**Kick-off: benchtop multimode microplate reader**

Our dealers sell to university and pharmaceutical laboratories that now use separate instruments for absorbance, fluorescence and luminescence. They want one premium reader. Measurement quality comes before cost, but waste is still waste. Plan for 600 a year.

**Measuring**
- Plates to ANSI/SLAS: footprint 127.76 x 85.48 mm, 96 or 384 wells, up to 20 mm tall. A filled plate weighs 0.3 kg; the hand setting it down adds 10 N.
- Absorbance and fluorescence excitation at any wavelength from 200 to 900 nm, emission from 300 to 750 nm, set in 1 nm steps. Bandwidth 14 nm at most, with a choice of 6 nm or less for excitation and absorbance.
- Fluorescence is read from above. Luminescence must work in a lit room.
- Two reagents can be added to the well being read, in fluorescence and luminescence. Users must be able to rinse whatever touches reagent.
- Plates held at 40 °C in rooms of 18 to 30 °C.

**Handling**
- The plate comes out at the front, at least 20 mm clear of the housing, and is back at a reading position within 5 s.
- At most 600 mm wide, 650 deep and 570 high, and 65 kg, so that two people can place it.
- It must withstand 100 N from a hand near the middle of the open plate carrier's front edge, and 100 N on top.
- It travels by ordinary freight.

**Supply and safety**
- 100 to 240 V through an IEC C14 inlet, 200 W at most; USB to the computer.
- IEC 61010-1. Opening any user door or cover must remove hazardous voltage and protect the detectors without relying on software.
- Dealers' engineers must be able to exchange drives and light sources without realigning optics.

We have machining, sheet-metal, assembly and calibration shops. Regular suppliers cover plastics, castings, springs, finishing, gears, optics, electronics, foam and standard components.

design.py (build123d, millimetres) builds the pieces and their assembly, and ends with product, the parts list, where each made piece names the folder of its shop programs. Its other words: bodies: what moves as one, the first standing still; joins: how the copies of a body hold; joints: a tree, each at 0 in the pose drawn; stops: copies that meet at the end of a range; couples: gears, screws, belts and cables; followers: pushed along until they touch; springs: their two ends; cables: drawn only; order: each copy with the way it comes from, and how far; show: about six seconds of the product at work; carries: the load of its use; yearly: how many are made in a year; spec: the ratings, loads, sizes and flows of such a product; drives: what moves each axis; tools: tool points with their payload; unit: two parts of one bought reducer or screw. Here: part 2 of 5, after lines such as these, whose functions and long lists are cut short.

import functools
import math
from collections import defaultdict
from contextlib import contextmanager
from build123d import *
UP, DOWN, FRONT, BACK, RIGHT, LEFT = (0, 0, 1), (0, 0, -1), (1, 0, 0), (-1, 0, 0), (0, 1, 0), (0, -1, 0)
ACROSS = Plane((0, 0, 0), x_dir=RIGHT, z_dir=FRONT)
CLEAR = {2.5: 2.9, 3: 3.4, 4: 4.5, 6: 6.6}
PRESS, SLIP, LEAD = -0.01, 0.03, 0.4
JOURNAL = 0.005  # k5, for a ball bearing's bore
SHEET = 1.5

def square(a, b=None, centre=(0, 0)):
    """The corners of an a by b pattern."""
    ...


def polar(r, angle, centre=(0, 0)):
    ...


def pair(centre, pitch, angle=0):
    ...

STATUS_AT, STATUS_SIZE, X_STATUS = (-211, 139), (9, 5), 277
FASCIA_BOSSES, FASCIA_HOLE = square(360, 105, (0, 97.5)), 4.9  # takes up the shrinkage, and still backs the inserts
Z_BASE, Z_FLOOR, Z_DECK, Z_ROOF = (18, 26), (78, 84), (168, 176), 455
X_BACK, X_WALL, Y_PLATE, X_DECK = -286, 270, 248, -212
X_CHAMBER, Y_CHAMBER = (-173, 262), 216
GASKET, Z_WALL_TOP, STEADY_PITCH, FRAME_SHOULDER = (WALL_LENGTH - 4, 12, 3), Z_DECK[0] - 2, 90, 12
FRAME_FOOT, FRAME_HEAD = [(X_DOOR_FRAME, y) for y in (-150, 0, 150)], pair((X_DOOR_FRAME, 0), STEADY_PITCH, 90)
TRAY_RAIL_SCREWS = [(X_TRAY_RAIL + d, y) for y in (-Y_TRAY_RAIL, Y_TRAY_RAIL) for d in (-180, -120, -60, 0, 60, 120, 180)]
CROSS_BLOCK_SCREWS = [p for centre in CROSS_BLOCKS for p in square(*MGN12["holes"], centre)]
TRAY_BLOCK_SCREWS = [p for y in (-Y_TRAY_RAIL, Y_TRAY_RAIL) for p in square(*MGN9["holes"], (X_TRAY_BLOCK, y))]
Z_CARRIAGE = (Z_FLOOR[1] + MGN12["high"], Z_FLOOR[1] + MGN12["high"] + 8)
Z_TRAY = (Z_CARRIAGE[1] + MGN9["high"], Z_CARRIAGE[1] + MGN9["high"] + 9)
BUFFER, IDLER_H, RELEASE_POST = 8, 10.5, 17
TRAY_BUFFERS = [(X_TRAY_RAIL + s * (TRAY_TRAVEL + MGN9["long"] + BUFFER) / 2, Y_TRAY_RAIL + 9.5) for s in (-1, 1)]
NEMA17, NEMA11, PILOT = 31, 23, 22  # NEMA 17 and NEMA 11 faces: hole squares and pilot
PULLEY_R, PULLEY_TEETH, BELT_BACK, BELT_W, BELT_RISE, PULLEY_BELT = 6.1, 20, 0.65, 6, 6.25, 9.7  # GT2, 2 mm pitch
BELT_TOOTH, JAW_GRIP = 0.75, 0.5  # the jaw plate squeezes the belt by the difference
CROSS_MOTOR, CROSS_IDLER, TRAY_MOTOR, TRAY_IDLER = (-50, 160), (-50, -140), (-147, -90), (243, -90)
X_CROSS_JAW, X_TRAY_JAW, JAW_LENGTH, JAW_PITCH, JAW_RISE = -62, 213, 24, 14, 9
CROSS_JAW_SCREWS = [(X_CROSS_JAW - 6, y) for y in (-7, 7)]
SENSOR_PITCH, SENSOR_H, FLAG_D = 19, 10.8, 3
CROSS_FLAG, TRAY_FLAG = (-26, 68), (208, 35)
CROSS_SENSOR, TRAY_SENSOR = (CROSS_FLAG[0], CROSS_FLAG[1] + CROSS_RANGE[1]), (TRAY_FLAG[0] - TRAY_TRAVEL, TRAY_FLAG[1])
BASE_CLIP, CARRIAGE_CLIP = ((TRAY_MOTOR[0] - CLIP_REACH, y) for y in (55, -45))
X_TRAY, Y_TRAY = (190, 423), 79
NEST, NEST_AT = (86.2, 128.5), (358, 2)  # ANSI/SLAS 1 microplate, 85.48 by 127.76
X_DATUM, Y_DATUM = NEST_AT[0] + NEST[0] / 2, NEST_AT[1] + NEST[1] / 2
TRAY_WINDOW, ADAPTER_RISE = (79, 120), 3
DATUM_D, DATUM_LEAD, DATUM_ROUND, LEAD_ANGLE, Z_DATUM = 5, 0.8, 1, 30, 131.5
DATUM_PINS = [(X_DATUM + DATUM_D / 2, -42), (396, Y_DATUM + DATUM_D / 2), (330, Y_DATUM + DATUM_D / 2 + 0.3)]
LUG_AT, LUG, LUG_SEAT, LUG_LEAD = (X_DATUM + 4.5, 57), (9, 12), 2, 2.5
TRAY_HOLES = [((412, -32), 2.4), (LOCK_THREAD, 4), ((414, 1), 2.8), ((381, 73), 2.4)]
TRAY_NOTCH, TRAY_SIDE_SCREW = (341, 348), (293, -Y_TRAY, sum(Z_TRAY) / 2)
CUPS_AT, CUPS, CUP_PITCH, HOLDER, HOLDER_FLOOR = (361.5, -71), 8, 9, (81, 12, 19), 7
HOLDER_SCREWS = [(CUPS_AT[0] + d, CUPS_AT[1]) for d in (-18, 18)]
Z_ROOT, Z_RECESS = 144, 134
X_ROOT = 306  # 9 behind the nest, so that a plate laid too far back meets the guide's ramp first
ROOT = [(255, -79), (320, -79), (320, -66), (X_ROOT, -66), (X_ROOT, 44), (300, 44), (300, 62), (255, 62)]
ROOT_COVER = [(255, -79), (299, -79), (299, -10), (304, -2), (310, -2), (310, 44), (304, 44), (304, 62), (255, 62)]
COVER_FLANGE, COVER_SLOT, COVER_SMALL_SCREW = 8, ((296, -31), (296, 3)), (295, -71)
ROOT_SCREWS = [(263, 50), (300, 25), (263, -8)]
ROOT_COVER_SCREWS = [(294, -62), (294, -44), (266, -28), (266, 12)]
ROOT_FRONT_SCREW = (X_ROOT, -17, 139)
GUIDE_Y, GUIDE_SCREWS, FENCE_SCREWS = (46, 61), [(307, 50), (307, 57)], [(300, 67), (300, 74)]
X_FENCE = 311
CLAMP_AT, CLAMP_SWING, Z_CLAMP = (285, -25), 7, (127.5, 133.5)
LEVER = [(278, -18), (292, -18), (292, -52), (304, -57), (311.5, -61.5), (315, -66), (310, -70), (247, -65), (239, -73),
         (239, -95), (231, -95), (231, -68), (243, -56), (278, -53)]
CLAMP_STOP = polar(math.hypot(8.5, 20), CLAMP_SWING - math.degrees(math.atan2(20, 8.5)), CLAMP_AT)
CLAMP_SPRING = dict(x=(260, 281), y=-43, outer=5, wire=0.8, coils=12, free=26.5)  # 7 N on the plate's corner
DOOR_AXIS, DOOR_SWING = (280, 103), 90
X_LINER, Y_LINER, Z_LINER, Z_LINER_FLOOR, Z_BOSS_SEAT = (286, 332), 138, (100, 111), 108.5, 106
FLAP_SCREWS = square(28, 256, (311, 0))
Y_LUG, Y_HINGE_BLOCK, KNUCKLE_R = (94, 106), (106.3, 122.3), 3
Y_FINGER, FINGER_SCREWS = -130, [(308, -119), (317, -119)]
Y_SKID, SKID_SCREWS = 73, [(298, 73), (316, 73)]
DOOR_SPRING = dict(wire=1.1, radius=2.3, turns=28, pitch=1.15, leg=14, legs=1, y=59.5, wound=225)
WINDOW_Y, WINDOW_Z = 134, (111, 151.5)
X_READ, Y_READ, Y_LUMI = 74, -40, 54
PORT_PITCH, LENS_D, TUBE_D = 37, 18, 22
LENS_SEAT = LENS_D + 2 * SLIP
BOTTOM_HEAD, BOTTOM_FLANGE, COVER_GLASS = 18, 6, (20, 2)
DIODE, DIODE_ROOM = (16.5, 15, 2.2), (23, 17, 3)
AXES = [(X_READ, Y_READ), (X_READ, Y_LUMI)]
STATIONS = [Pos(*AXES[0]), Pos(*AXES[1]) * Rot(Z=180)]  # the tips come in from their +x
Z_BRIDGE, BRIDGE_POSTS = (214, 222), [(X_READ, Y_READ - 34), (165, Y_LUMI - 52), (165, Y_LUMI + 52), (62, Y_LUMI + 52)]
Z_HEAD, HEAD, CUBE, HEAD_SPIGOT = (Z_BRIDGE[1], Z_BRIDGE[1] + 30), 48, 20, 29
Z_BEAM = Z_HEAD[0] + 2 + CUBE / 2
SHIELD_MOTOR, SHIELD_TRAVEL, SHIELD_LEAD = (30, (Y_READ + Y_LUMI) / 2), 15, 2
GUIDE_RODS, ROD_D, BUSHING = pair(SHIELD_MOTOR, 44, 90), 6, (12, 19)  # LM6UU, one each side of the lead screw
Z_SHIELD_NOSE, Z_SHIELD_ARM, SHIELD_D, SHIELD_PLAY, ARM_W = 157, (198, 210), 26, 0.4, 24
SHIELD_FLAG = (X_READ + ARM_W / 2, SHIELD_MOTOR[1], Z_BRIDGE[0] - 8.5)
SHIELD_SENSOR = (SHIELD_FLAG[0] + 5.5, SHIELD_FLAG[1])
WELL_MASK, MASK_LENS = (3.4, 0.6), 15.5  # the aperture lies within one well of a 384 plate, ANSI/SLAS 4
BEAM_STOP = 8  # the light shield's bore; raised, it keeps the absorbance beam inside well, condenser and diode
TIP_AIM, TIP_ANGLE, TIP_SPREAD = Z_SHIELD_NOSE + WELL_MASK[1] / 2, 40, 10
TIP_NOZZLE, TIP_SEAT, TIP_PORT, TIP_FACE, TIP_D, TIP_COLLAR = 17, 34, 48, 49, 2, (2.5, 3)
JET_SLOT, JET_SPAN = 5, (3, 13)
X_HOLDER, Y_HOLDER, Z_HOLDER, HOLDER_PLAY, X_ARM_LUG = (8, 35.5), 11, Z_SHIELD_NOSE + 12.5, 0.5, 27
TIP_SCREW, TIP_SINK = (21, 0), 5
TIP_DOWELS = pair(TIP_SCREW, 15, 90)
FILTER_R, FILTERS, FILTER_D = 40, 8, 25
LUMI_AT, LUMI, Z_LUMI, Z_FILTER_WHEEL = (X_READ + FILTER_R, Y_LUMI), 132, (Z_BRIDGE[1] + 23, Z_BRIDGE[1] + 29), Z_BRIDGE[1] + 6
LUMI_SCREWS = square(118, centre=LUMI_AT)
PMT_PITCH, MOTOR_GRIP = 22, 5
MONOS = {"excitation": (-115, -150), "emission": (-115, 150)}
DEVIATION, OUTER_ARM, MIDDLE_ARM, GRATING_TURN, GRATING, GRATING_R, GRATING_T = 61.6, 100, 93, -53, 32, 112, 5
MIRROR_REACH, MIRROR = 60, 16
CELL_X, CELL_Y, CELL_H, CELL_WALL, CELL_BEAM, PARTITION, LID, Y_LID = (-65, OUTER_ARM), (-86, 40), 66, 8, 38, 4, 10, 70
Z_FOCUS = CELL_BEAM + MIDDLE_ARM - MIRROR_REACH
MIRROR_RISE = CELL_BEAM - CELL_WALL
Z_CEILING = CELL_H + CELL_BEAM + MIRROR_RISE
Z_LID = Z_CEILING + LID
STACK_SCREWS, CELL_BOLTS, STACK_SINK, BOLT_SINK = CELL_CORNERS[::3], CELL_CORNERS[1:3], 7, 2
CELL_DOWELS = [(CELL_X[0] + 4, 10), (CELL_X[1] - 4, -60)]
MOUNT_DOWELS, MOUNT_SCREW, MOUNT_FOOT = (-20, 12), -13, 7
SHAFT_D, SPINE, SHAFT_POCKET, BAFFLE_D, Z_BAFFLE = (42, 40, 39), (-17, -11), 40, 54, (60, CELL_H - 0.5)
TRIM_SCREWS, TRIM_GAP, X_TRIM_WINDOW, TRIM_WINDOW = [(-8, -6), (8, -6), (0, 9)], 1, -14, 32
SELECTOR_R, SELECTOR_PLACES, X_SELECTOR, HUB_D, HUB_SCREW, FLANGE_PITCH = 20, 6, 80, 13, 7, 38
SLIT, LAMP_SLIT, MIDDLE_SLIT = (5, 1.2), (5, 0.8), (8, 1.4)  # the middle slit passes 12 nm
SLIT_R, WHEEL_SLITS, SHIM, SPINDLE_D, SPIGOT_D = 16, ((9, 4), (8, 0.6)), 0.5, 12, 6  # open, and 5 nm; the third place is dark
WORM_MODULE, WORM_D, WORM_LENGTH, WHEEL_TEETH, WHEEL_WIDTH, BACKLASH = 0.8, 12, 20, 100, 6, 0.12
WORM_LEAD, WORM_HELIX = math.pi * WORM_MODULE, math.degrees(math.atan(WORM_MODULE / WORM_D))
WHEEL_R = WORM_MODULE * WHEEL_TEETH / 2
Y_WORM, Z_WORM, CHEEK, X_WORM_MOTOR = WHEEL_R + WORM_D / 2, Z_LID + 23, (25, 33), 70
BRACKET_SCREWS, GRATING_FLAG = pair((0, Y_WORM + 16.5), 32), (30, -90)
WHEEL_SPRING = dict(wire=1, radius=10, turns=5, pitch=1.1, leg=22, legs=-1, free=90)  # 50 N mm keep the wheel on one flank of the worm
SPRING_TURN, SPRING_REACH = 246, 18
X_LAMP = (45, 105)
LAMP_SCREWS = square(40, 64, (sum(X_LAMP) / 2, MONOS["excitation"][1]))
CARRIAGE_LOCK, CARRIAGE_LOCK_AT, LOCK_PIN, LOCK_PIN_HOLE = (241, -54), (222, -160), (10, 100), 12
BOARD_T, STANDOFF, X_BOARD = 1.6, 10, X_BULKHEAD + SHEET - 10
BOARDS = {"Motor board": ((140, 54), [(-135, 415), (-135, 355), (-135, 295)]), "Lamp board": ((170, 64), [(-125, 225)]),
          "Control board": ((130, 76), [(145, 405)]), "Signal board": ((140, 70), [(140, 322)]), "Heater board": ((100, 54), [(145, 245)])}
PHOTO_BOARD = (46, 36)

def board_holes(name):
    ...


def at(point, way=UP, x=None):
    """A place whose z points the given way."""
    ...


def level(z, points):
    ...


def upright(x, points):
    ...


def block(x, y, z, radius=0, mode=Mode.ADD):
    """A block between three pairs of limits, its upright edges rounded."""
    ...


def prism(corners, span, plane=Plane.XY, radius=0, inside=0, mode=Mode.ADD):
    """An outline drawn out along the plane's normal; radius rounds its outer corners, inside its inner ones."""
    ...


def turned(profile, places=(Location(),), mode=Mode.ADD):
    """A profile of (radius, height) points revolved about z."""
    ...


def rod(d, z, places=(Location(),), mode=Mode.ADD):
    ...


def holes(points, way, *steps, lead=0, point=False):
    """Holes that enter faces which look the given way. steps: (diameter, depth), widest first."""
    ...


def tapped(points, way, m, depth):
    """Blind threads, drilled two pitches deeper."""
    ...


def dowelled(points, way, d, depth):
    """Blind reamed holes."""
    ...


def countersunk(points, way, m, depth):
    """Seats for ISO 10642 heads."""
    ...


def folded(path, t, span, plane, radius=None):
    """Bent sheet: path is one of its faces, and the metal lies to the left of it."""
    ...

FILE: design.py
def board(name):
    with BuildPart() as bare:
        with BuildSketch():
            RectangleRounded(*(BOARDS[name][0] if name in BOARDS else PHOTO_BOARD), 2)
            with Locations(*(board_holes(name) if name in BOARDS else pair((0, 0), PORT_PITCH))):
                Circle(1.6, mode=Mode.SUBTRACT)
        extrude(amount=BOARD_T)
    return bare.part


def make_motor_board():
    return board("Motor board")


def make_lamp_board():
    return board("Lamp board")


def make_control_board():
    return board("Control board")


def make_signal_board():
    return board("Signal board")


def make_heater_board():
    return board("Heater board")


def make_photodiode_board():
    return board("Photodiode board")


# ---- Door

HINGE_BLOCK_SCREWS = [(s * sum(Y_HINGE_BLOCK) / 2 + d, DOOR_AXIS[1]) for s in (-1, 1) for d in (-4.5, 4.5)]
Z_SPRING_LEG = DOOR_AXIS[1] + DOOR_SPRING["legs"] * DOOR_SPRING["radius"]
SPRING_LENGTH = DOOR_SPRING["turns"] * DOOR_SPRING["pitch"]
SPRING_STARTS = [DOOR_SPRING["y"], -DOOR_SPRING["y"] - SPRING_LENGTH]


def door_window():
    """The way in for the tray."""
    low, high = WINDOW_Z
    return [(-WINDOW_Y, low), (WINDOW_Y, low), (WINDOW_Y, high), (-WINDOW_Y, high)]


def make_door_frame():
    t = X_WALL - X_CHAMBER[1]
    with BuildPart() as frame:
        block((X_CHAMBER[1], X_WALL), (-Y_CHAMBER - SHEET, Y_CHAMBER + SHEET), (Z_BASE[1], Z_WALL_TOP))
        prism(door_window(), (X_CHAMBER[1], X_WALL), ACROSS, 3.5, mode=Mode.SUBTRACT)
        with BuildSketch(ACROSS.offset(X_CHAMBER[1])):  # room for the finger behind the seal
            with Locations((Y_FINGER, WINDOW_Z[0])):
                SlotOverall(14, 7, rotation=90)
        extrude(amount=4.5, mode=Mode.SUBTRACT)
        holes(upright(X_WALL, FASCIA_BOSSES), FRONT, (FASCIA_HOLE, t))
        holes(upright(X_CHAMBER[1], HINGE_BLOCK_SCREWS), BACK, (6.5, 3.2), (CLEAR[3], t))
        holes(upright(X_WALL, [STATUS_AT]), FRONT, (3.1, t))
        holes([(X_WALL, y, Z_SPRING_LEG) for y in SPRING_STARTS], FRONT, (1.5, 5), point=True)
        tapped(level(Z_BASE[1], FRAME_FOOT), DOWN, 4, 10)
        tapped(level(Z_WALL_TOP, FRAME_HEAD), UP, 4, 10)
    return frame.part


def make_door_seal():
    """A closed ring of black open-cell polyether foam, 3.5 kPa at 40%; the liner's rim squeezes it from 3 to 2 all round, which takes 122 N mm."""
    low, high = WINDOW_Z
    with BuildPart() as seal:
        prism([(-WINDOW_Y - 6, low - 4), (WINDOW_Y + 6, low - 4), (WINDOW_Y + 6, high + 5), (-WINDOW_Y - 6, high + 5)], (0, 3), ACROSS)
        prism(door_window(), (0, 3), ACROSS, mode=Mode.SUBTRACT)
    return seal.part


def make_hinge_block():
    half = (Y_HINGE_BLOCK[1] - Y_HINGE_BLOCK[0]) / 2
    with BuildPart() as hinge:
        block((X_WALL - DOOR_AXIS[0], 0), (-half, half), (-KNUCKLE_R, KNUCKLE_R))
        rod(2 * KNUCKLE_R, (-half, half), [at((0, 0, 0), RIGHT)])
        holes([(0, half, 0)], RIGHT, (3 + PRESS, 2 * half))
        tapped([(X_WALL - DOOR_AXIS[0], y, 0) for y in (-4.5, 4.5)], BACK, 3, 6)
    return hinge.part


def make_door_liner():
    """Drawn open."""
    low, top = Z_LINER
    lugs = [(DOOR_AXIS[0] - KNUCKLE_R + 0.5, y) for y in Y_LUG]
    half = [(X_LINER[1], Y_LINER), (X_LINER[0], Y_LINER), (X_LINER[0], Y_LUG[1]), lugs[1], lugs[0], (X_LINER[0], Y_LUG[0])]
    with BuildPart() as liner:
        prism(half + [(x, -y) for x, y in half[::-1]], Z_LINER)
        block((DOOR_AXIS[0] - 5, X_LINER[0]), (-Y_LINER, Y_LINER), (DOOR_AXIS[1] + KNUCKLE_R, top), mode=Mode.SUBTRACT)
        block((X_LINER[0] + 2, X_LINER[1] - 2), (-Y_LINER + 2, Y_LINER - 2), (Z_LINER_FLOOR, top), 2.5, Mode.SUBTRACT)
        for y in ((-112, -98), (-54, 62), (98, 120)):
            block((X_LINER[0] + 3, X_LINER[1] - 3), y, (low, Z_BOSS_SEAT), 5.5, Mode.SUBTRACT)
        holes(level(low, FLAP_SCREWS), DOWN, (9, Z_BOSS_SEAT - low), (CLEAR[3], top - low))
        holes(level(low, FINGER_SCREWS + SKID_SCREWS), DOWN, (3, top - low))
        for s in (-1, 1):
            holes([(DOOR_AXIS[0], s * Y_LUG[1], DOOR_AXIS[1])], (0, s, 0), (3 + 2 * SLIP, Y_LUG[1] - Y_LUG[0]))
        for y in (start + SPRING_LENGTH for start in SPRING_STARTS):  # seats of the springs' legs
            block((X_LINER[0] - 2, DOOR_AXIS[0] + DOOR_SPRING["leg"] + 2), (y - 1.7, y + 1.7), (low, Z_SPRING_LEG + DOOR_SPRING["wire"] / 2), 1.6, Mode.SUBTRACT)
    return liner.part


def make_door_finger():
    """The hook ends as the vane of the door switch, so its steel is a magnetic one."""
    low, y = Z_LINER_FLOOR, Y_FINGER - SHEET / 2
    with BuildPart() as finger:
        folded([(y, 128), (y, low), (y + 17, low)], SHEET, (284, 322), ACROSS)
        with BuildSketch(Plane.XZ.offset(-y + 1)) as hook:
            Polygon((304, low), (321, low), (321, 119), (312.5, 127), (284.5, 127), (284.5, 119), (304, 119), align=None)
            fillet(hook.vertices().group_by(Axis.X)[0], 3.9)
        extrude(amount=-20, mode=Mode.INTERSECT)
        holes(level(low + SHEET, FINGER_SCREWS), UP, (CLEAR[3], SHEET))
    return finger.part


def make_door_skid():
    """The tray pushes its near end, then rides over it."""
    with BuildPart() as skid:
        block((DOOR_AXIS[0] + 9, DOOR_AXIS[0] + 44), (Y_SKID - 4.5, Y_SKID + 4.5), (Z_LINER_FLOOR, Z_TRAY[0]), 1)
        holes(level(Z_TRAY[0], SKID_SCREWS), UP, (6, 3.5), (CLEAR[3], 7))
    return skid.part


def torsion_spring(size):
    wire, r, length = size["wire"], size["radius"], size["turns"] * size["pitch"]
    with BuildPart() as spring:
        turned([(r - wire / 2, -wire / 2), (r + wire / 2, -wire / 2), (r + wire / 2, length + wire / 2), (r - wire / 2, length + wire / 2)], [at((0, 0, 0), RIGHT)])
        rod(wire - 0.02, (0, size["leg"]), [at((0, 0, size["legs"] * r), BACK), at((0, length, size["legs"] * r), FRONT)])
    return spring.part


def make_door_spring():
    return torsion_spring(DOOR_SPRING)


# ---- Stage

def make_cross_carriage():
    low, top = Z_CARRIAGE
    (mx, my), side, nose = TRAY_MOTOR, 81, 251
    with BuildPart() as carriage:
        prism([(nose, side), (-131, side), (-131, my + 55), (mx - 21, my + 55), (mx - 21, my - 21), (mx + 25, my - 21), (mx + 25, -side),
               (228, -side), (228, my - 10), (nose, my - 10)], Z_CARRIAGE, radius=2, inside=7)
        block((30, 203), (-59, 59), Z_CARRIAGE, 7, Mode.SUBTRACT)
        block((X_CROSS_JAW, 18), (-56, 56), Z_CARRIAGE, 7, Mode.SUBTRACT)
        block((TRAY_SENSOR[0] - 5, TRAY_SENSOR[0] + 5), (TRAY_SENSOR[1] - 16, TRAY_SENSOR[1] + 16), (top - 2, top), 3.5, Mode.SUBTRACT)
        holes(level(top, TRAY_RAIL_SCREWS + TRAY_BUFFERS + pair(TRAY_SENSOR, SENSOR_PITCH, 90)), UP, (3, top - low))
        holes(level(top, CROSS_BLOCK_SCREWS), UP, (6.5, 3.2), (CLEAR[3], top - low))
        holes(level(top, square(NEMA17, centre=TRAY_MOTOR) + CROSS_JAW_SCREWS), UP, (CLEAR[3], top - low))
        holes(level(top, [TRAY_MOTOR]), UP, (PILOT + 0.1, top - low))
        holes(level(top, [CARRIAGE_CLIP]), UP, (4, top - low))
        holes(level(top, [CROSS_FLAG]), UP, (FLAG_D + PRESS, top - low))
        with BuildSketch(Plane.XY.offset(top)):
            with Locations((TRAY_IDLER[0] - 1, TRAY_IDLER[1])):
                SlotOverall(9, CLEAR[3])  # the idler slides here to tension the belt
            with Locations(CARRIAGE_LOCK):
                SlotOverall(LOCK_PIN[0] + 1.3, LOCK_PIN[0] + 0.3)
        extrude(amount=low - top, mode=Mode.SUBTRACT)
    return carriage.part


def jaw(thickness, height):
    """A jaw about its belt: the strand runs along y at z = 0, and the plate presses on its teeth at x = 0."""
    block((-thickness, 0), (-JAW_LENGTH / 2, JAW_LENGTH / 2), (-BELT_W / 2 - 0.5, height))
    block((-BELT_BACK - JAW_GRIP, 0), (-JAW_LENGTH / 2, JAW_LENGTH / 2), (-BELT_W / 2 - 0.5, BELT_W / 2 + 0.5), mode=Mode.SUBTRACT)


JAW_SCREWS = pair((0, JAW_RISE), JAW_PITCH)
CROSS_JAW_AT = Pos(CROSS_MOTOR[0] - PULLEY_R + JAW_GRIP, 0, Z_FLOOR[1] + BELT_RISE)
TRAY_JAW_AT = Pos(X_TRAY_JAW, TRAY_MOTOR[1] + PULLEY_R - JAW_GRIP, Z_CARRIAGE[1] + BELT_RISE) * Rot(Z=-90)


def make_cross_jaw():
    """Clamped to its belt before the carriage is set down on its foot."""
    x, _, z = CROSS_JAW_AT.position
    back, seat, low = X_CROSS_JAW - x, Z_CARRIAGE[0] - z, -BELT_W / 2 - 0.5
    with BuildPart() as piece:
        jaw(-back - 0.4, JAW_RISE + 4)
        block((back - 11, back + 1), (-JAW_LENGTH / 2, JAW_LENGTH / 2), (low, seat))
        holes(upright(0, JAW_SCREWS), FRONT, (3, -back - 0.4))
        holes([(u - x, v, seat) for u, v in CROSS_JAW_SCREWS], UP, (3, seat - low))
    return piece.part


def make_tray_jaw():
    thickness = -Y_TRAY - TRAY_JAW_AT.position.Y
    with BuildPart() as piece:
        jaw(thickness, JAW_RISE + 4)
        holes(upright(0, JAW_SCREWS), FRONT, (CLEAR[3], thickness))
    return piece.part


def make_jaw_plate():
    with BuildPart() as plate:
        prism(square(JAW_LENGTH, 17.5, (0, 5.25))[:2] + square(JAW_LENGTH, 17.5, (0, 5.25))[:1:-1], (0, 2), ACROSS, 1)
        holes(upright(2, JAW_SCREWS), FRONT, (CLEAR[3], 2))
    return plate.part


def make_release_post():
    """A sleeve on the screw of the tray's idler."""
    with BuildPart() as piece:
        turned([(1.6, 0), (3.7, 0), (4, 0.3), (4, RELEASE_POST - 0.3), (3.7, RELEASE_POST), (1.6, RELEASE_POST)])
    return piece.part


def around(centre, size):
    return [(c - s / 2, c + s / 2) for c, s in zip(centre, size)]


def make_tray():
    low, top = Z_TRAY
    t = top - low
    with BuildPart() as tray:
        block(X_TRAY, (-Y_TRAY, Y_TRAY), Z_TRAY, 1)
        block(*around(NEST_AT, TRAY_WINDOW), Z_TRAY, 3.5, Mode.SUBTRACT)
        block((200, 248), (-45, 24), Z_TRAY, 7, Mode.SUBTRACT)
        block((X_DATUM - 0.05, X_DATUM + 15), around(LUG_AT, (0, LUG[0] + 0.1))[1], (top - LUG_SEAT, top), 2.5, Mode.SUBTRACT)
        block(TRAY_NOTCH, (Y_TRAY - 3.5, Y_TRAY + 5), (top - 1.5, top), 2.5, Mode.SUBTRACT)
        holes(level(top, TRAY_BLOCK_SCREWS), UP, (6.5, 3.7), (CLEAR[3], t))
        holes(level(top, HOLDER_SCREWS + FENCE_SCREWS), UP, (3, t))
        holes(level(top, DATUM_PINS + [CLAMP_STOP]), UP, (3 + PRESS, t))
        holes(level(top, [CLAMP_AT]), UP, (4 + PRESS, t))
        holes(level(top, [TRAY_FLAG]), UP, (FLAG_D + PRESS, t))
        for point, d in TRAY_HOLES:
            holes(level(top, [point]), UP, (d, t))
        holes(level(low, ROOT_SCREWS + GUIDE_SCREWS + [LUG_AT]), DOWN, (6, 3.4), (CLEAR[3], t))
        tapped([(X_TRAY_JAW + d, -Y_TRAY, TRAY_JAW_AT.position.Z + z) for d, z in JAW_SCREWS], LEFT, 3, 6)
        tapped([TRAY_SIDE_SCREW], LEFT, 3, 8)
    return tray.part


def datum_profile():
    r, shank, top = DATUM_D / 2, 1.51, Z_DATUM - Z_TRAY[1]
    cone = DATUM_LEAD / math.tan(math.radians(LEAD_ANGLE))
    return [(0, -8), (shank - 0.3, -8), (shank, -7.5), (shank, 0), (r, 0), (r, top - cone), (r - DATUM_LEAD, top), (0, top)]


def make_datum_pin():
    """Its head stands on z = 0; the blunt, rounded crown leads the plate down beside it."""
    with BuildPart() as pin:
        turned(datum_profile())
        fillet(pin.edges().filter_by(GeomType.CIRCLE).sort_by(Axis.Z)[-1], DATUM_ROUND)
    return pin.part


def make_plate_adapter():
    top = Z_TRAY[1]
    with BuildPart() as adapter:
        block(*around(NEST_AT, (NEST[0] - 0.4, NEST[1] - 0.5)), (top, top + ADAPTER_RISE), 2)
        block(*around(NEST_AT, (TRAY_WINDOW[0] - 0.3, TRAY_WINDOW[1] - 0.3)), (top - 6, top), 4)
        block(*around(NEST_AT, (TRAY_WINDOW[0] - 4, TRAY_WINDOW[1] - 6)), (top - 6, top + ADAPTER_RISE), 3.5, Mode.SUBTRACT)
    return adapter.part


def make_corner_lug():
    """Stands in its recess of the tray; the bevel leads the plate down."""
    side, high = LUG
    drop = LUG_LEAD / math.tan(math.radians(LEAD_ANGLE))
    with BuildPart() as lug:
        block((-side / 2, side / 2), (-side / 2, side / 2), (0, high), 3)
        prism([(-side / 2, high - drop), (LUG_LEAD - side / 2, high), (-side / 2, high)], (-side, side), Plane.XZ, mode=Mode.SUBTRACT)
        tapped([(0, 0, 0)], DOWN, 3, 7.5)
    return lug.part


def make_cup_holder():
    (long, wide, high), reach = HOLDER, (CUPS - 1) * CUP_PITCH
    with BuildPart() as holder:
        block((-long / 2, long / 2), (-wide / 2, wide / 2), (0, high), 1.5)
        block((-reach / 2 - 1, reach / 2 + 1), (-wide, wide), (HOLDER_FLOOR, high), mode=Mode.SUBTRACT)
        rod(8.4, (HOLDER_FLOOR, high), [Pos(s * reach / 2, 0) for s in (-1, 1)], Mode.SUBTRACT)
        countersunk([(x - CUPS_AT[0], 0, HOLDER_FLOOR) for x, _ in HOLDER_SCREWS], UP, 3, HOLDER_FLOOR)
    return holder.part


def make_tray_root():
    """The raised block that houses the plate clamp."""
    low, spring = Z_TRAY[1], CLAMP_SPRING
    with BuildPart() as root:
        prism(ROOT, (low, Z_ROOT), radius=1, inside=3.2)
        block((301, 325), (-85, -60), (Z_ROOT - 4, Z_ROOT), mode=Mode.SUBTRACT)
        prism([(245, -73), (330, -73), (330, -50), (300, -50), (300, -13), (273, -13), (273, -50), (245, -50)], (low, Z_RECESS), radius=3.5, mode=Mode.SUBTRACT)
        block((spring["x"][0], 280), (spring["y"] - 3, spring["y"] + 3), (low, Z_RECESS), 2.1, Mode.SUBTRACT)
        tapped(level(low, ROOT_SCREWS), DOWN, 3, 7)
        tapped(level(Z_ROOT, ROOT_COVER_SCREWS), UP, 3, 6)
        tapped(level(Z_ROOT, [COVER_SMALL_SCREW]), UP, 2.5, 5)
        tapped([ROOT_FRONT_SCREW], FRONT, 3, 7)
        holes([(314, -72.5, Z_ROOT - 4)], UP, (4.5, 3), point=True)
    return root.part


def make_root_cover():
    top, front = Z_ROOT + 1, X_ROOT + 2
    with BuildPart() as cover:
        folded([(front, top - COVER_FLANGE), (front, top), (ROOT[0][0], top)], 1, (-62, Y_TRAY), Plane.XZ)
        prism(ROOT_COVER, (top - COVER_FLANGE, top), radius=1, mode=Mode.INTERSECT)
        holes(level(top, ROOT_COVER_SCREWS), UP, (CLEAR[3], 1))
        holes(level(top, [COVER_SMALL_SCREW]), UP, (CLEAR[2.5], 1))
        with BuildSketch(Plane.XY.offset(top)):
            SlotArc(Edge.make_line(*COVER_SLOT), 2)
        extrude(amount=-1, mode=Mode.SUBTRACT)
    return cover.part


def make_plate_guide():
    """Its ramp leads the plate's rear edge down into the nest."""
    low, x = Z_TRAY[1], NEST_AT[0] - NEST[0] / 2
    with BuildPart() as guide:
        prism([(301, low), (x - 0.5, low), (x - 0.5, low + 9), (x - 7, low + 17), (301, low + 17)], (-GUIDE_Y[1], -GUIDE_Y[0]), Plane.XZ)
        tapped(level(low, GUIDE_SCREWS), DOWN, 3, 7.5)
    return guide.part


def make_plate_fence():
    low, x = Z_TRAY[1], X_FENCE
    with BuildPart() as fence:
        folded([(x - 17, low), (x, low), (x, low + 15)], 1, (-Y_TRAY, -63), Plane.XZ)
        holes(level(low + 1, FENCE_SCREWS), UP, (CLEAR[3], 1))
    return fence.part


def make_clamp_lever():
    """Drawn held open."""
    with BuildPart() as lever:
        prism(LEVER, Z_CLAMP, radius=1, inside=3.5)
        rod(10, (Z_TRAY[1] + 0.1, Z_CLAMP[0]), [Pos(*CLAMP_AT)])
        holes(level(Z_CLAMP[1], [CLAMP_AT]), UP, (4 + 2 * SLIP, 10))
        holes([(LEVER[0][0], CLAMP_SPRING["y"], sum(Z_CLAMP) / 2)], BACK, (CLAMP_SPRING["outer"] + 0.1, CLAMP_SPRING["x"][1] - LEVER[0][0]))
    return lever.part


def make_clamp_spring():
    r, length = CLAMP_SPRING["outer"] / 2, CLAMP_SPRING["x"][1] - CLAMP_SPRING["x"][0]
    with BuildPart() as spring:
        turned([(r - CLAMP_SPRING["wire"], 0), (r, 0), (r, length), (r - CLAMP_SPRING["wire"], length)])
    return spring.part


# ---- Monochromators, drawn about the grating shaft

MIRROR_AT = Rot(Z=-DEVIATION) * Pos(MIRROR_REACH, 0)


def by_mirror(points):
    """Points given along and across the middle arm, from its mirrors."""
    return [tuple((MIRROR_AT * Pos(*p)).position)[:2] for p in points]


MOUNT_PINS, MOUNT_HOLE = by_mirror([(x, 0) for x in MOUNT_DOWELS]), by_mirror([(MOUNT_SCREW, 0)])
SPINDLE_AT, = by_mirror([(0, SLIT_R)])
Z_SPINDLE_SCREW = Z_CEILING - 4.5
PORT_SCREWS = pair((0, CELL_BEAM), PORT_PITCH, 90)
SELECTOR_AT = (-SELECTOR_R, CELL_BEAM)
FLANGE_SCREWS = pair(SELECTOR_AT, FLANGE_PITCH, 90)
LOWER_KEY, UPPER_KEY = (X_SELECTOR + HUB_SCREW, CELL_Y[1], CELL_BEAM), (CELL_X[1], SPINDLE_AT[1], Z_SPINDLE_SCREW - CELL_H)
TRIM_AT = (X_TRIM_WINDOW, CELL_Y[1], CELL_BEAM)
WHEEL_SPRING_AT = at((0, 0, WHEEL_SPRING["wire"] / 2), (*polar(-1, SPRING_TURN), 0), (*polar(1, SPRING_TURN - 90), 0))
ANCHOR_PIN, WHEEL_PIN = (tuple((WHEEL_SPRING_AT * Pos(s * SPRING_REACH, 0, (3 + WHEEL_SPRING["wire"]) / 2 - WHEEL_SPRING["radius"])).position)[:2] for s in (-1, 1))


def cell_box(floor, high):
    """What both stages have: the port, and the window through which the grating is trimmed with the light on."""
    face, wall = CELL_X[1], CELL_WALL
    block(CELL_X, CELL_Y, (0, high), 4)
    block((CELL_X[0] + wall, face - wall), (CELL_Y[0] + wall, CELL_Y[1] - wall), (floor, high), 22, Mode.SUBTRACT)
    holes(level(high, CELL_BOLTS), UP, (CLEAR[6], high))
    dowelled(level(high, CELL_DOWELS), UP, 4 + PRESS, 5)
    dowelled(level(0, CELL_DOWELS), DOWN, 4 + SLIP, 6)
    holes(upright(face, [(0, CELL_BEAM)]), FRONT, (8.2, wall))
    holes(upright(face, PORT_SCREWS), FRONT, (3, wall))
    holes([TRIM_AT], RIGHT, (TRIM_WINDOW, wall))


def make_monochromator_cell():
    """The first stage."""
    face, wall = CELL_X[1], CELL_WALL
    with BuildPart() as cell:
        cell_box(wall, CELL_H)
        holes([(0, 0, wall)], UP, (19 + PRESS, 6), (16, wall), lead=LEAD)
        tapped(level(CELL_H, STACK_SCREWS), UP, 6, 13)
        holes(level(0, MOUNT_PINS), DOWN, (3 + PRESS, wall))
        holes(level(0, MOUNT_HOLE), DOWN, (3, wall))
        holes(upright(face, [SELECTOR_AT]), FRONT, (PILOT + 0.1, 1), (HUB_D + 0.6, wall))
        holes(upright(face, square(NEMA11, centre=SELECTOR_AT)), FRONT, (5.5, 2))
        holes(upright(face, FLANGE_SCREWS), FRONT, (3, wall))
        holes([LOWER_KEY], RIGHT, (4, 6), (3.3, 22), point=True)  # the key for the wheel's set screw goes in here
    return cell.part


def make_upper_cell():
    """The second stage. Its floor is the partition: the middle slit and its two screws close all its holes but the shaft's."""
    high = Z_CEILING - CELL_H
    with BuildPart() as cell:
        cell_box(PARTITION, high)
        holes(level(high, STACK_SCREWS), UP, (CLEAR[6], high))
        holes([(0, 0, 0)], DOWN, (SHAFT_D[1] + 1, PARTITION))
        holes(level(0, by_mirror([(0, 0)])), DOWN, (9.5, PARTITION))
        holes(level(0, by_mirror(pair((0, 0), PORT_PITCH))), DOWN, (3, PARTITION))
        holes([(*SPINDLE_AT, PARTITION)], UP, (9, 2))
        holes([UPPER_KEY], FRONT, (4, CELL_WALL))  # the key for the spindle's set screw goes in here
    return cell.part

def lid_plate():
    block(CELL_X, (CELL_Y[0], Y_LID), (0, LID), 4)
    holes([(0, 0, 0)], DOWN, (19 - PRESS, 6.6), (15, LID), lead=LEAD)
    holes(level(LID, STACK_SCREWS), UP, (11, STACK_SINK), (CLEAR[6], LID))
    holes(level(LID, CELL_BOLTS), UP, (11, BOLT_SINK), (CLEAR[6], LID))
    dowelled(level(0, CELL_DOWELS), DOWN, 4 + SLIP, 6)
    dowelled(level(0, MOUNT_PINS), DOWN, 3 + PRESS, 4)
    tapped(level(0, MOUNT_HOLE), DOWN, 3, 6.5)
    dowelled(level(LID, [ANCHOR_PIN]), UP, 3 + PRESS, 5)
    tapped(level(LID, BRACKET_SCREWS), UP, 4, 7.2)
    tapped(level(LID, pair(polar(*GRATING_FLAG), SENSOR_PITCH, GRATING_FLAG[1])), UP, 3, 6.5)


def make_monochromator_lid():
    with BuildPart() as lid:
        lid_plate()
    return lid.part


def make_excitation_lid():
    """The same with a seat for the slit wheel's motor."""
    with BuildPart() as lid:
        lid_plate()
        holes([(*SPINDLE_AT, LID)], UP, (PILOT + 0.1, 1), (SPINDLE_D + 0.6, LID))
        holes(level(LID, by_mirror(square(NEMA11, centre=(0, SLIT_R)))), UP, (5.5, 2))
        tapped(level(LID, by_mirror(pair((0, SLIT_R), FLANGE_PITCH))), UP, 3, 7.5)
    return lid.part


Z_WHEEL_SCREW, WHEEL_FLAT = Z_LID + 11, 3.5
Z_GRATINGS = (CELL_BEAM, CELL_H + CELL_BEAM)
SHAFT_JOURNALS = ((2, CELL_WALL), (Z_CEILING, Z_WORM + WHEEL_WIDTH / 2))


def shaft_profile():
    ((foot, low), (high, top)), r = SHAFT_JOURNALS, (8 + JOURNAL) / 2
    (lower, seat, upper), partition = (d / 2 for d in SHAFT_D), CELL_H + PARTITION
    return [(0, foot), (3.5, foot), (r, foot + 0.5), (r, low), (5, low), (5, low + 1), (lower, low + 1), (lower, Z_BAFFLE[0]), (seat, Z_BAFFLE[0]), (seat, partition),
            (upper, partition + 1), (upper, high - 1), (5, high - 1), (5, high), (r, high), (r, top - 0.5), (3.5, top), (0, top)]


def make_grating_shaft():
    """Cut away behind its axis, so that the vertex of each grating lies on it."""
    r, (back, front) = SHAFT_D[0] / 2, SPINE
    with BuildPart() as shaft:
        turned(shaft_profile())
        for z in Z_GRATINGS:
            for x in ((front, r), (-r, back)):
                block(x, (-r, r), (z - SHAFT_POCKET / 2, z + SHAFT_POCKET / 2), mode=Mode.SUBTRACT)
            holes([(back, y, z + dz) for y, dz in TRIM_SCREWS], BACK, (3, front - back))
            holes([(back, 0, z)], BACK, (CLEAR[3], front - back))
        block((-6, -WHEEL_FLAT), (-6, 6), (Z_WHEEL_SCREW - 4, Z_WHEEL_SCREW + 4), mode=Mode.SUBTRACT)
    return shaft.part


def make_light_baffle():
    """Turns with the shaft close under the partition, and makes a labyrinth of its hole."""
    bore, r, t = SHAFT_D[1] / 2 - 0.045, BAFFLE_D / 2, Z_BAFFLE[1] - Z_BAFFLE[0]
    with BuildPart() as baffle:
        turned([(bore + LEAD, 0), (r - LEAD, 0), (r, LEAD), (r, t), (bore, t), (bore, LEAD)])
    return baffle.part


def make_grating_holder():
    """A sprung screw pulls it onto three set screws, which trim its turn, tilt and focus; a tenth of a turn on one is 0.2 degrees."""
    back, h = SPINE[1] + TRIM_GAP, GRATING / 2
    with BuildPart() as holder:
        block((back, -GRATING_T), (-h, h), (-h, h))
        block((back, -1), (-h, h), (-h - 2, -h))
        holes(upright(back, TRIM_SCREWS), BACK, (3.1, 1))
        holes([(back, 0, 0)], BACK, (3, -GRATING_T - back))
    return holder.part


def make_mirror_mount():
    """Stands on two dowels; the prism is glued into the corner of its ledge. The upper one hangs from the lid."""
    h = MIRROR / 2
    with BuildPart() as mount:
        block((-3 * h, 2 * h), (-h, h), (0, MOUNT_FOOT))
        block((-h, 2 * h), (-h, h), (0, MIRROR_RISE - h))
        block((h, 2 * h), (-h, h), (0, MIRROR_RISE + h))
        holes([(MOUNT_SCREW, 0, 0)], DOWN, (CLEAR[3], MOUNT_FOOT))
        dowelled([(x, 0, 0) for x in MOUNT_DOWELS], DOWN, 3 + SLIP, 4.5)
    return mount.part


def slit_plate(aperture):
    with BuildPart() as slit:
        with BuildSketch():
            RectangleRounded(PORT_PITCH + 9, 11, 1)
            Rectangle(*aperture, mode=Mode.SUBTRACT)
            with Locations(*pair((0, 0), PORT_PITCH)):
                Circle(CLEAR[3] / 2, mode=Mode.SUBTRACT)
        extrude(amount=SHIM)
    return slit.part


def make_slit():
    return slit_plate(SLIT)


def make_lamp_slit():
    return slit_plate(LAMP_SLIT)


def make_middle_slit():
    return slit_plate(MIDDLE_SLIT)


def make_motor_flange():
    """Lets a wheel's motor be changed from outside the cell."""
    with BuildPart() as flange:
        with BuildSketch():
            RectangleRounded(FLANGE_PITCH + 9, 28.6, 2)
            Circle((PILOT + 0.2) / 2, mode=Mode.SUBTRACT)
            for points, m in ((square(NEMA11), 2.5), (pair((0, 0), FLANGE_PITCH), 3)):
                with Locations(*points):
                    Circle(CLEAR[m] / 2, mode=Mode.SUBTRACT)
        extrude(amount=SHEET)
    return flange.part


def make_wheel_spring():
    return torsion_spring(WHEEL_SPRING)


def make_fibre_port():
    with BuildPart() as port:
        block((-PORT_PITCH / 2 - 4.5, PORT_PITCH / 2 + 4.5), (-5.5, 5.5), (0, 4), 1)
        block((-9, 9), (-5.5, 5.5), (4, 14))
        holes([(0, 0, 14)], UP, (8 + SLIP, 14), lead=LEAD)
        holes(level(4, pair((0, 0), PORT_PITCH)), UP, (CLEAR[3], 4))
        holes([(9, 0, 10)], FRONT, (3, 7))
    return port.part


def make_blocking_wheel():
    """The beam passes at +x, and the sixth place is dark. Its hub reaches into the wall, which keeps it in place while the motor is changed."""
    r, hub, top = SELECTOR_R + 6, HUB_D / 2, CELL_X[1] - X_SELECTOR - 3
    with BuildPart() as wheel:
        turned([(0, 0), (r, 0), (r, 2), (hub, 2), (hub, top - LEAD), (hub - LEAD, top), (0, top)])
        holes([(0, 0, top)], UP, (5 + SLIP, top), lead=LEAD)
        holes([(hub, 0, HUB_SCREW)], FRONT, (3, 5))
        holes(level(0, [polar(SELECTOR_R, 360 / SELECTOR_PLACES * k) for k in range(SELECTOR_PLACES - 1)]), DOWN, (8.1, 1.2), (6.5, 2))
    return wheel.part


def make_slit_wheel():
    """It runs in the spectrum, just over the middle slit; the beam passes at +x."""
    with BuildPart() as wheel:
        with BuildSketch():
            Circle(SLIT_R + 4)
            Circle(SPIGOT_D / 2 + 0.1, mode=Mode.SUBTRACT)
            for k, (long, wide) in enumerate(WHEEL_SLITS):
                with Locations(Rot(Z=-120 * k) * Pos(SLIT_R, 0)):
                    Rectangle(wide, long, mode=Mode.SUBTRACT)
        extrude(amount=SHIM)
    return wheel.part


def make_slit_spindle():
    """Reaches from the motor on the lid down to the slit wheel; drawn at its height."""
    r, seat, top = SPINDLE_D / 2, Z_FOCUS + SHIM, Z_LID - 4
    with BuildPart() as spindle:
        turned([(0, seat - 0.4), (SPIGOT_D / 2, seat - 0.4), (SPIGOT_D / 2, seat), (r, seat), (r, top - LEAD), (r - LEAD, top), (0, top)])
        dowelled([(0, 0, top)], UP, 5 + SLIP, 16)
        tapped([(0, 0, seat - 0.4)], DOWN, 4, 9)
        holes([(r, 0, Z_SPINDLE_SCREW)], FRONT, (3, 4.5))
    return spindle.part


WHEEL_HUB = (18, Z_LID + 1 - Z_WORM)


def make_worm_wheel():
    """Its middle plane is z = 0, and a tooth gap faces +y."""
    m, alpha = WORM_MODULE, math.radians(20)
    base, involute = WHEEL_R * math.cos(alpha), lambda a: math.tan(a) - a
    half = lambda r: math.degrees((math.pi * m / 2 - BACKLASH) / (2 * WHEEL_R) + involute(alpha) - involute(math.acos(base / r)))
    radii = [WHEEL_R - 1.25 * m, WHEEL_R, WHEEL_R + m]
    flanks = [(r, -half(r)) for r in radii] + [(r, half(r)) for r in radii[::-1]]
    twist = math.degrees(WHEEL_WIDTH / 2 * math.tan(math.radians(WORM_HELIX)) / WHEEL_R)
    ring = lambda s: Face(Wire.make_polygon([(*polar(r, 90 + 360 / WHEEL_TEETH * (k + 0.5) + a + s * twist), s * WHEEL_WIDTH / 2) for k in range(WHEEL_TEETH) for r, a in flanks]))
    across, hub = WHEEL_HUB
    with BuildPart() as wheel:
        loft([ring(-1), ring(1)], ruled=True)
        rod(across, (hub, -WHEEL_WIDTH / 2))
        holes([(0, 0, hub)], DOWN, (8 + SLIP, WHEEL_WIDTH / 2 - hub), lead=LEAD)
        holes([(*polar(across / 2, 180 + GRATING_TURN), Z_WHEEL_SCREW - Z_WORM)], (*polar(1, 180 + GRATING_TURN), 0), (4, 7))
        holes(level(WHEEL_WIDTH / 2, [polar(*GRATING_FLAG), WHEEL_PIN]), UP, (FLAG_D + PRESS, WHEEL_WIDTH))
    return wheel.part


WORM_RADII = (WORM_D / 2 - 1.25 * WORM_MODULE, WORM_D / 2 + WORM_MODULE)
WORM_GROOVE = [WORM_LEAD / 2 + 2 * (r - WORM_D / 2) * math.tan(math.radians(20)) for r in WORM_RADII]


WORM_ENDS, WORM_NECK, CLIP_GROOVE = (-37, 44), 7.6, (-CHEEK[1] - 1.75, -CHEEK[1] - 1)  # DIN 6799, size 4


def worm_profile():
    r, neck, seat, h = (5 + JOURNAL) / 2, WORM_NECK / 2, CHEEK[1] - 4, WORM_LENGTH / 2
    ends = [[(WORM_RADII[1], s * h), (neck, s * h), (neck, s * seat), (r, s * seat), (r, end - s * 0.3), (r - 0.3, end), (0, end)] for s, end in zip((-1, 1), WORM_ENDS)]
    return ends[0][::-1] + ends[1]


def make_worm():
    """Single start, right-handed; at z = 0 its thread faces -x."""
    (root, tip), (narrow, wide) = WORM_RADII, WORM_GROOVE
    flare = (wide - narrow) / (tip - root) * 0.1
    section = Face(Wire.make_polygon([(root, 0, -narrow / 2), (tip + 0.1, 0, -(wide + flare) / 2), (tip + 0.1, 0, (wide + flare) / 2), (root, 0, narrow / 2)]))
    turn = Solid.sweep(section, Wire([Edge.make_helix(WORM_LEAD, WORM_LEAD, root)]), is_frenet=True)
    with BuildPart() as worm:
        turned(worm_profile())
        turned([(2, CLIP_GROOVE[0]), (3, CLIP_GROOVE[0]), (3, CLIP_GROOVE[1]), (2, CLIP_GROOVE[1])], mode=Mode.SUBTRACT)
        for k in range(-5, 5):
            add(Pos(0, 0, k * WORM_LEAD) * turn, mode=Mode.SUBTRACT)
    return worm.part


def make_worm_bracket():
    """Drawn about the worm's axis, which is x."""
    low = Z_LID - Z_WORM
    with BuildPart() as bracket:
        block((-CHEEK[1], X_WORM_MOTOR), (-21, 21), (low, low + 4))
        for x in ((-CHEEK[1], -CHEEK[0]), CHEEK):
            block(x, (-12, 12), (low, 12))
        block((X_WORM_MOTOR - 6, X_WORM_MOTOR), (-21, 21), (low, 21))
        holes([(-CHEEK[1], 0, 0)], BACK, (16 + PRESS, 2 * CHEEK[1]), lead=LEAD)
        holes([(X_WORM_MOTOR, 0, 0)], FRONT, (PILOT + 0.1, 6), lead=LEAD)
        holes(upright(X_WORM_MOTOR, square(NEMA17)), FRONT, (CLEAR[3], 6))
        holes([(x, y - Y_WORM, low + 4) for x, y in BRACKET_SCREWS], UP, (CLEAR[4], 4))
    return bracket.part


def make_detector_plate():
    """Carries the photomultiplier over the exit slit; x runs up, z out from the cell."""
    with BuildPart() as plate:
        block((-27, 27), (-18, 18), (0, 8), 3)
        block((-25, 25), (-5.7, 5.7), (0, SHIM), 2.1, Mode.SUBTRACT)
        holes([(0, 0, 0)], DOWN, (10, 8))
        holes(level(0, pair((0, 0), PORT_PITCH)), DOWN, (CLEAR[3], 8))
        holes(level(0, square(PMT_PITCH)), DOWN, (6, 3.5), (CLEAR[3], 8))
    return plate.part


# ---- Lamp, read heads and luminescence module

def make_lamp_housing():
    """Drawn about the beam, which is x."""
    foot, long = -CELL_BEAM, X_LAMP[1] - X_LAMP[0]
    with BuildPart() as housing:
        block((0, long), (-38, 38), (foot, foot + 8), 3)
        block((0, long), (-24, 24), (foot, 22))
        holes([(long, 0, 0)], FRONT, (30.2, 42), (LENS_SEAT, 49), (11 + PRESS, long), lead=LEAD)
        tapped(upright(long, pair((0, 0), PORT_PITCH)), FRONT, 3, 7)
        holes([(x - X_LAMP[0], y - MONOS["excitation"][1], foot + 8) for x, y in LAMP_SCREWS], UP, (CLEAR[4], 8))
    return housing.part


X_PORT = MONOS["excitation"][0] + CELL_X[1]


def make_lamp_tube():
    long = X_LAMP[0] + 10 - X_PORT - 0.5
    with BuildPart() as tube:
        turned([(3.25, 0), (3.7, 0), (4, 0.3), (4, 15), (6, 15), (6, long - 10), (5.505, long - 10), (5.505, long - 0.4), (5.1, long), (4.5, long), (4.5, 17), (3.25, 17)])
    return tube.part


def lens_tube(length, nose, back=(), flange=4):
    """The flange stands on z = 0 and the tube hangs below it. nose: its bore, from the mouth in, as (radius, depth)."""
    r, bore = TUBE_D / 2, LENS_D / 2 - 1
    turned([(r - LEAD, -length), (r, LEAD - length), (r, 0), (23, 0), (23, flange), *back, (bore, back[-1][1] if back else flange),
            *((size, depth - length) for size, depth in nose[::-1])])


def lens_seat(depth):
    return [(LENS_SEAT / 2 + LEAD, depth - 7), (LENS_SEAT / 2, depth - 7 + LEAD), (LENS_SEAT / 2, depth), (LENS_D / 2 - 1, depth)]


def spigot(d, long):
    return [(d / 2, 4), (d / 2, 4 + long - LEAD), (d / 2 - LEAD, 4 + long)]


def make_top_lens_tube():
    """Its spigot centres the head over the bridge's bore."""
    with BuildPart() as tube:
        lens_tube(31, lens_seat(7), spigot(HEAD_SPIGOT - 0.1, Z_HEAD[0] + 2 - Z_BRIDGE[0]))
        countersunk(level(0, pair((0, 0), PORT_PITCH, 90)), DOWN, 3, 4)
    return tube.part


def make_luminescence_tube():
    """The luminescence shield slides over it without touching."""
    with BuildPart() as tube:
        lens_tube(28, [(LENS_D / 2 - 1, 0)], spigot(TUBE_D, Z_BRIDGE[1] - Z_BRIDGE[0]))
        countersunk(level(0, pair((0, 0), PORT_PITCH, 90)), DOWN, 3, 4)
    return tube.part


def make_bottom_head():
    """A cover glass closes it flush, so that drips reach neither lens nor diode. The diode lies in the flange's recess."""
    (d, t), (room, _, deep) = COVER_GLASS, DIODE_ROOM
    with BuildPart() as head:
        lens_tube(BOTTOM_HEAD, [(d / 2 + 0.05, 0), (d / 2 + 0.05, t), (LENS_SEAT / 2, t), *lens_seat(t + 9)[2:]],
                  [(room / 2, BOTTOM_FLANGE), (room / 2, BOTTOM_FLANGE - deep)], BOTTOM_FLANGE)
        holes(level(BOTTOM_FLANGE, pair((0, 0), PORT_PITCH)), UP, (CLEAR[3], BOTTOM_FLANGE))
    return head.part


def make_lens_ring():
    r = LENS_SEAT / 2 + 0.025
    with BuildPart() as ring:
        turned([(r - 1.5, 0), (r - 0.3, 0), (r, 0.3), (r, 3), (r - 1.5, 3)])
    return ring.part


def make_bridge():
    """Carries both read heads and the shields' drive. The guide rods place it over the deck, and four posts bear it."""
    (low, top), t = Z_BRIDGE, Z_BRIDGE[1] - Z_BRIDGE[0]
    ((left, nose), (near, far)), (back, front) = around(LUMI_AT, (LUMI, LUMI)), around(AXES[0], (HEAD, HEAD))[0]
    (tail, _), (first, last) = around(SHIELD_MOTOR, (32, 60))
    with BuildPart() as bridge:
        prism([(tail, first), (back, first), (back, -82), (front, -82), (front, near), (nose, near), (nose, far), (left, far), (left, last), (tail, last)],
              Z_BRIDGE, radius=3, inside=4)
        holes(level(top, GUIDE_RODS), UP, (ROD_D + SLIP, t), lead=LEAD)
        holes(level(top, AXES[:1]), UP, (HEAD_SPIGOT, t), lead=LEAD)
        holes(level(top, [AXES[1], SHIELD_MOTOR]), UP, (PILOT + 0.1, t), lead=LEAD)
        countersunk(level(top, BRIDGE_POSTS), UP, 4, t)
        holes(level(top, LUMI_SCREWS), UP, (4, t))
        holes(level(top, pair(AXES[0], PORT_PITCH, 90)), UP, (CLEAR[3], t))
        holes(level(low, pair(AXES[1], PORT_PITCH, 90)), DOWN, (3, t))
        holes(level(low, square(NEMA11, centre=SHIELD_MOTOR)), DOWN, (5, t - MOTOR_GRIP), (CLEAR[2.5], t))
        tapped(level(low, pair(SHIELD_SENSOR, SENSOR_PITCH, 90)), DOWN, 3, 5.8)
    return bridge.part


def make_top_head():
    """Holds the beam splitter; drawn in place."""
    (low, top), axis = Z_HEAD, AXES[0]
    x, y = around(axis, (HEAD, HEAD))
    with BuildPart() as head:
        block(x, y, Z_HEAD)
        with BuildSketch(ACROSS.offset(x[1])):  # the reference diode's recess
            with Locations((Y_READ, Z_BEAM)):
                RectangleRounded(*DIODE_ROOM[:2], 3.5)
        extrude(amount=-DIODE_ROOM[2], mode=Mode.SUBTRACT)
        holes(level(low, [axis]), DOWN, (HEAD_SPIGOT, CUBE + 3), (7, top - low), lead=LEAD)
        tapped(level(low, pair(axis, PORT_PITCH, 90)), DOWN, 3, 9.5)
        tapped(level(top, pair(axis, PORT_PITCH)), UP, 3, 7)
        for face, way, d in ((x[0], BACK, 7), (x[1], FRONT, 12)):
            holes([(face, Y_READ, Z_BEAM)], way, (d, 12))
            tapped(upright(face, pair((Y_READ, Z_BEAM), PORT_PITCH)), way, 3, 7)
    return head.part


def shield(waist, nose):
    """Drawn raised; lowered, its collar lands on the deck. nose: its bore, from the mouth up, as (radius, height)."""
    low, (seat, top), r, bore = Z_SHIELD_NOSE, Z_SHIELD_ARM, SHIELD_D / 2, (TUBE_D + SHIELD_PLAY) / 2
    mouth, collar = low + nose[0][1], Z_DECK[1] + SHIELD_TRAVEL
    turned([(6.5, mouth), (7, mouth + 0.5), (7, low + waist[0]), (r, low + waist[1]), (r, collar), (15, collar), (15, seat), (r + 0.025, seat), (r + 0.025, top - LEAD),
            (r - LEAD, top), (bore + LEAD, top), (bore, top - LEAD), (bore, low + nose[-1][1]), *((size, low + h) for size, h in nose[::-1])])


def make_light_shield():
    """Its nose ends 2 higher than the other's, since it passes over the priming cups while luminescence is read."""
    with BuildPart() as piece:
        shield((13, 19), [(BEAM_STOP / 2, 2), (BEAM_STOP / 2, 21)])
        block((-JET_SLOT / 2, JET_SLOT / 2), (0, SHIELD_D / 2), (Z_SHIELD_NOSE, Z_SHIELD_NOSE + JET_SPAN[1]), mode=Mode.SUBTRACT)  # both jets pass here
    return piece.part


def make_luminescence_shield():
    """Its lens sees one well through the aperture in its floor, 0.65 over a standard plate. The jets come in at the side and leave through that aperture."""
    d, floor = WELL_MASK
    bores = [(0, 0, floor), (9, floor, 9.5), (11.5, 9.5, 12.5), (15, 12.5, MASK_LENS), (LENS_SEAT, MASK_LENS, MASK_LENS + 8)]
    with BuildPart() as piece:
        shield((9.5, 18), [(size / 2, h) for size, *ends in bores for h in ends])
        holes([(0, 0, Z_SHIELD_NOSE)], DOWN, (d, floor))
        with BuildSketch(Plane.XZ):
            with Locations((0, Z_SHIELD_NOSE + sum(JET_SPAN) / 2)):
                SlotOverall(JET_SPAN[1] - JET_SPAN[0], JET_SLOT, rotation=90)
        extrude(amount=-SHIELD_D / 2, mode=Mode.SUBTRACT)
    return piece.part


def at_stations(points):
    return [tuple((station * Pos(*p)).position)[:2] for station in STATIONS for p in points]


def make_shield_arm():
    """A tee: both shields in its bar, each with a lug for its tip holder, and the nut between the two ball bushings at its foot."""
    (_, top), t, (x, y), half = Z_SHIELD_ARM, Z_SHIELD_ARM[1] - Z_SHIELD_ARM[0], SHIELD_MOTOR, ARM_W / 2
    with BuildPart() as arm:
        with BuildSketch(Plane.XY.offset(top)) as tee:
            with Locations((X_READ, y)):
                Rectangle(ARM_W, Y_LUMI - Y_READ)
            with Locations(((x + X_READ) / 2, y)):
                Rectangle(X_READ - x, ARM_W)
            with Locations(SHIELD_MOTOR):
                SlotCenterToCenter(math.dist(*GUIDE_RODS), ARM_W - 2, rotation=90)
            with Locations(*AXES):
                Circle(SHIELD_D / 2 + 4.5)
            fillet([v for v in tee.vertices() if abs(abs(v.Y - y) - half) < 0.01 and x < v.X < X_READ], 6)
            fillet([v for v in tee.vertices() if abs(abs(v.X - X_READ) - half) < 0.01 and abs(v.Y - y) > ARM_W], 6)
            with Locations(*at_stations([(X_ARM_LUG / 2, 0)])):
                RectangleRounded(X_ARM_LUG, 2 * Y_HOLDER + 2, 3)
        extrude(amount=-t)
        holes(level(top, AXES), UP, (SHIELD_D + PRESS, t))
        holes(level(top, at_stations([TIP_SCREW])), UP, (8, TIP_SINK), (CLEAR[4], t))
        holes(level(top, at_stations(TIP_DOWELS)), UP, (3 + PRESS, t))
        holes(level(top, GUIDE_RODS), UP, (BUSHING[0] + PRESS, t))
        holes(level(top, [SHIELD_MOTOR]), UP, (8.2, t))
        holes(level(top, pair(SHIELD_MOTOR, 15)), UP, (CLEAR[3], t))
        dowelled([SHIELD_FLAG], FRONT, FLAG_D + PRESS, 6)
    return arm.part


def tip_way(side):
    """Both tips of a station aim at the middle of the well that is read there."""
    return *polar(math.sin(math.radians(TIP_ANGLE)), side * TIP_SPREAD), math.cos(math.radians(TIP_ANGLE))


def tip_point(s, side):
    return tuple(Vector(0, 0, TIP_AIM) + Vector(tip_way(side)) * s)


def make_tip_holder():
    """Drawn about its optical axis, raised. It hugs its shield, hangs from the arm on two dowels, and slides in the deck as the shield does."""
    (near, far), top, (x, z) = X_HOLDER, Z_SHIELD_ARM[0], tip_point(TIP_FACE, 0)[::2]
    slope, collar = math.tan(math.radians(TIP_ANGLE)), Z_DECK[1] + SHIELD_TRAVEL
    with BuildPart() as holder:
        prism([(near, Z_HOLDER), (far, Z_HOLDER), (far, z - (far - x) * slope), (x - (top - z) / slope, top), (near, top)], (-Y_HOLDER, Y_HOLDER), Plane.XZ)
        holes([(0, 0, top)], UP, (31, top - collar + 0.5), (SHIELD_D + 0.2, top - Z_HOLDER))
        tapped(level(top, [TIP_SCREW]), UP, 4, 8)
        dowelled(level(top, TIP_DOWELS), UP, 3 + SLIP, 5)
        for side in (-1, 1):
            way, port = tip_way(side), [tip_point(TIP_PORT, side)]
            holes([tip_point(TIP_PORT + 2.5, side)], way, (8, 2.5))
            tapped(port, way, 5, 5)
            holes(port, way, (TIP_COLLAR[0] + 0.1, TIP_PORT - TIP_SEAT), point=True)
            holes([tip_point(TIP_SEAT, side)], way, (TIP_D + SLIP, TIP_SEAT - TIP_NOZZLE - 1.5))
    return holder.part


LUMI_PLUG = (LUMI_AT[0], Y_LUMI + LUMI / 2, Z_FILTER_WHEEL + 10)


def make_luminescence_housing():
    """An upturned box; the bridge is its floor. No lamp or lead is inside it."""
    low, (roof, top) = Z_BRIDGE[1], Z_LUMI
    with BuildPart() as housing:
        block(*around(LUMI_AT, (LUMI, LUMI)), (low, top), 6)
        block(*around(LUMI_AT, (LUMI - 7, LUMI - 7)), (low, roof), 34, Mode.SUBTRACT)
        holes(level(top, LUMI_SCREWS), UP, (CLEAR[4], top - low))
        holes(level(top, [LUMI_AT]), UP, (PILOT + 0.1, 2.5), (8.2, top - roof), lead=LEAD)
        holes(level(roof, square(NEMA11, centre=LUMI_AT)), DOWN, (5, top - roof - MOTOR_GRIP), (CLEAR[2.5], top - roof))
        holes([(X_READ, Y_LUMI, top)], UP, (20, top - roof))
        holes(level(top, square(PMT_PITCH, centre=(X_READ, Y_LUMI))), UP, (CLEAR[3], top - roof))
        holes([LUMI_PLUG], RIGHT, (4, 5))  # the key for the wheel's set screw goes in here
    return housing.part


FILTER_SEATS = [polar(FILTER_R, 180 + 360 / FILTERS * k) for k in range(FILTERS)]


def make_filter_wheel():
    with BuildPart() as wheel:
        turned([(0, 0), (55, 0), (55, 5), (7, 5), (7, 14), (0, 14)])
        holes([(0, 0, 14)], UP, (5 + SLIP, 14), lead=LEAD)
        holes(level(5, FILTER_SEATS), UP, (FILTER_D + 0.1, 3.5), (FILTER_D - 3, 5))
        holes([(0, 7, 10)], RIGHT, (3, 5.5))
    return wheel.part


# ---- Bought parts, to their catalogue sizes

def hex_socket(af, z):
    with BuildSketch(Plane.XY.offset(z[0])) as key:
        RegularPolygon(af / 2, 6, major_radius=False)
    extrude(key.sketch, z[1] - z[0], mode=Mode.SUBTRACT)
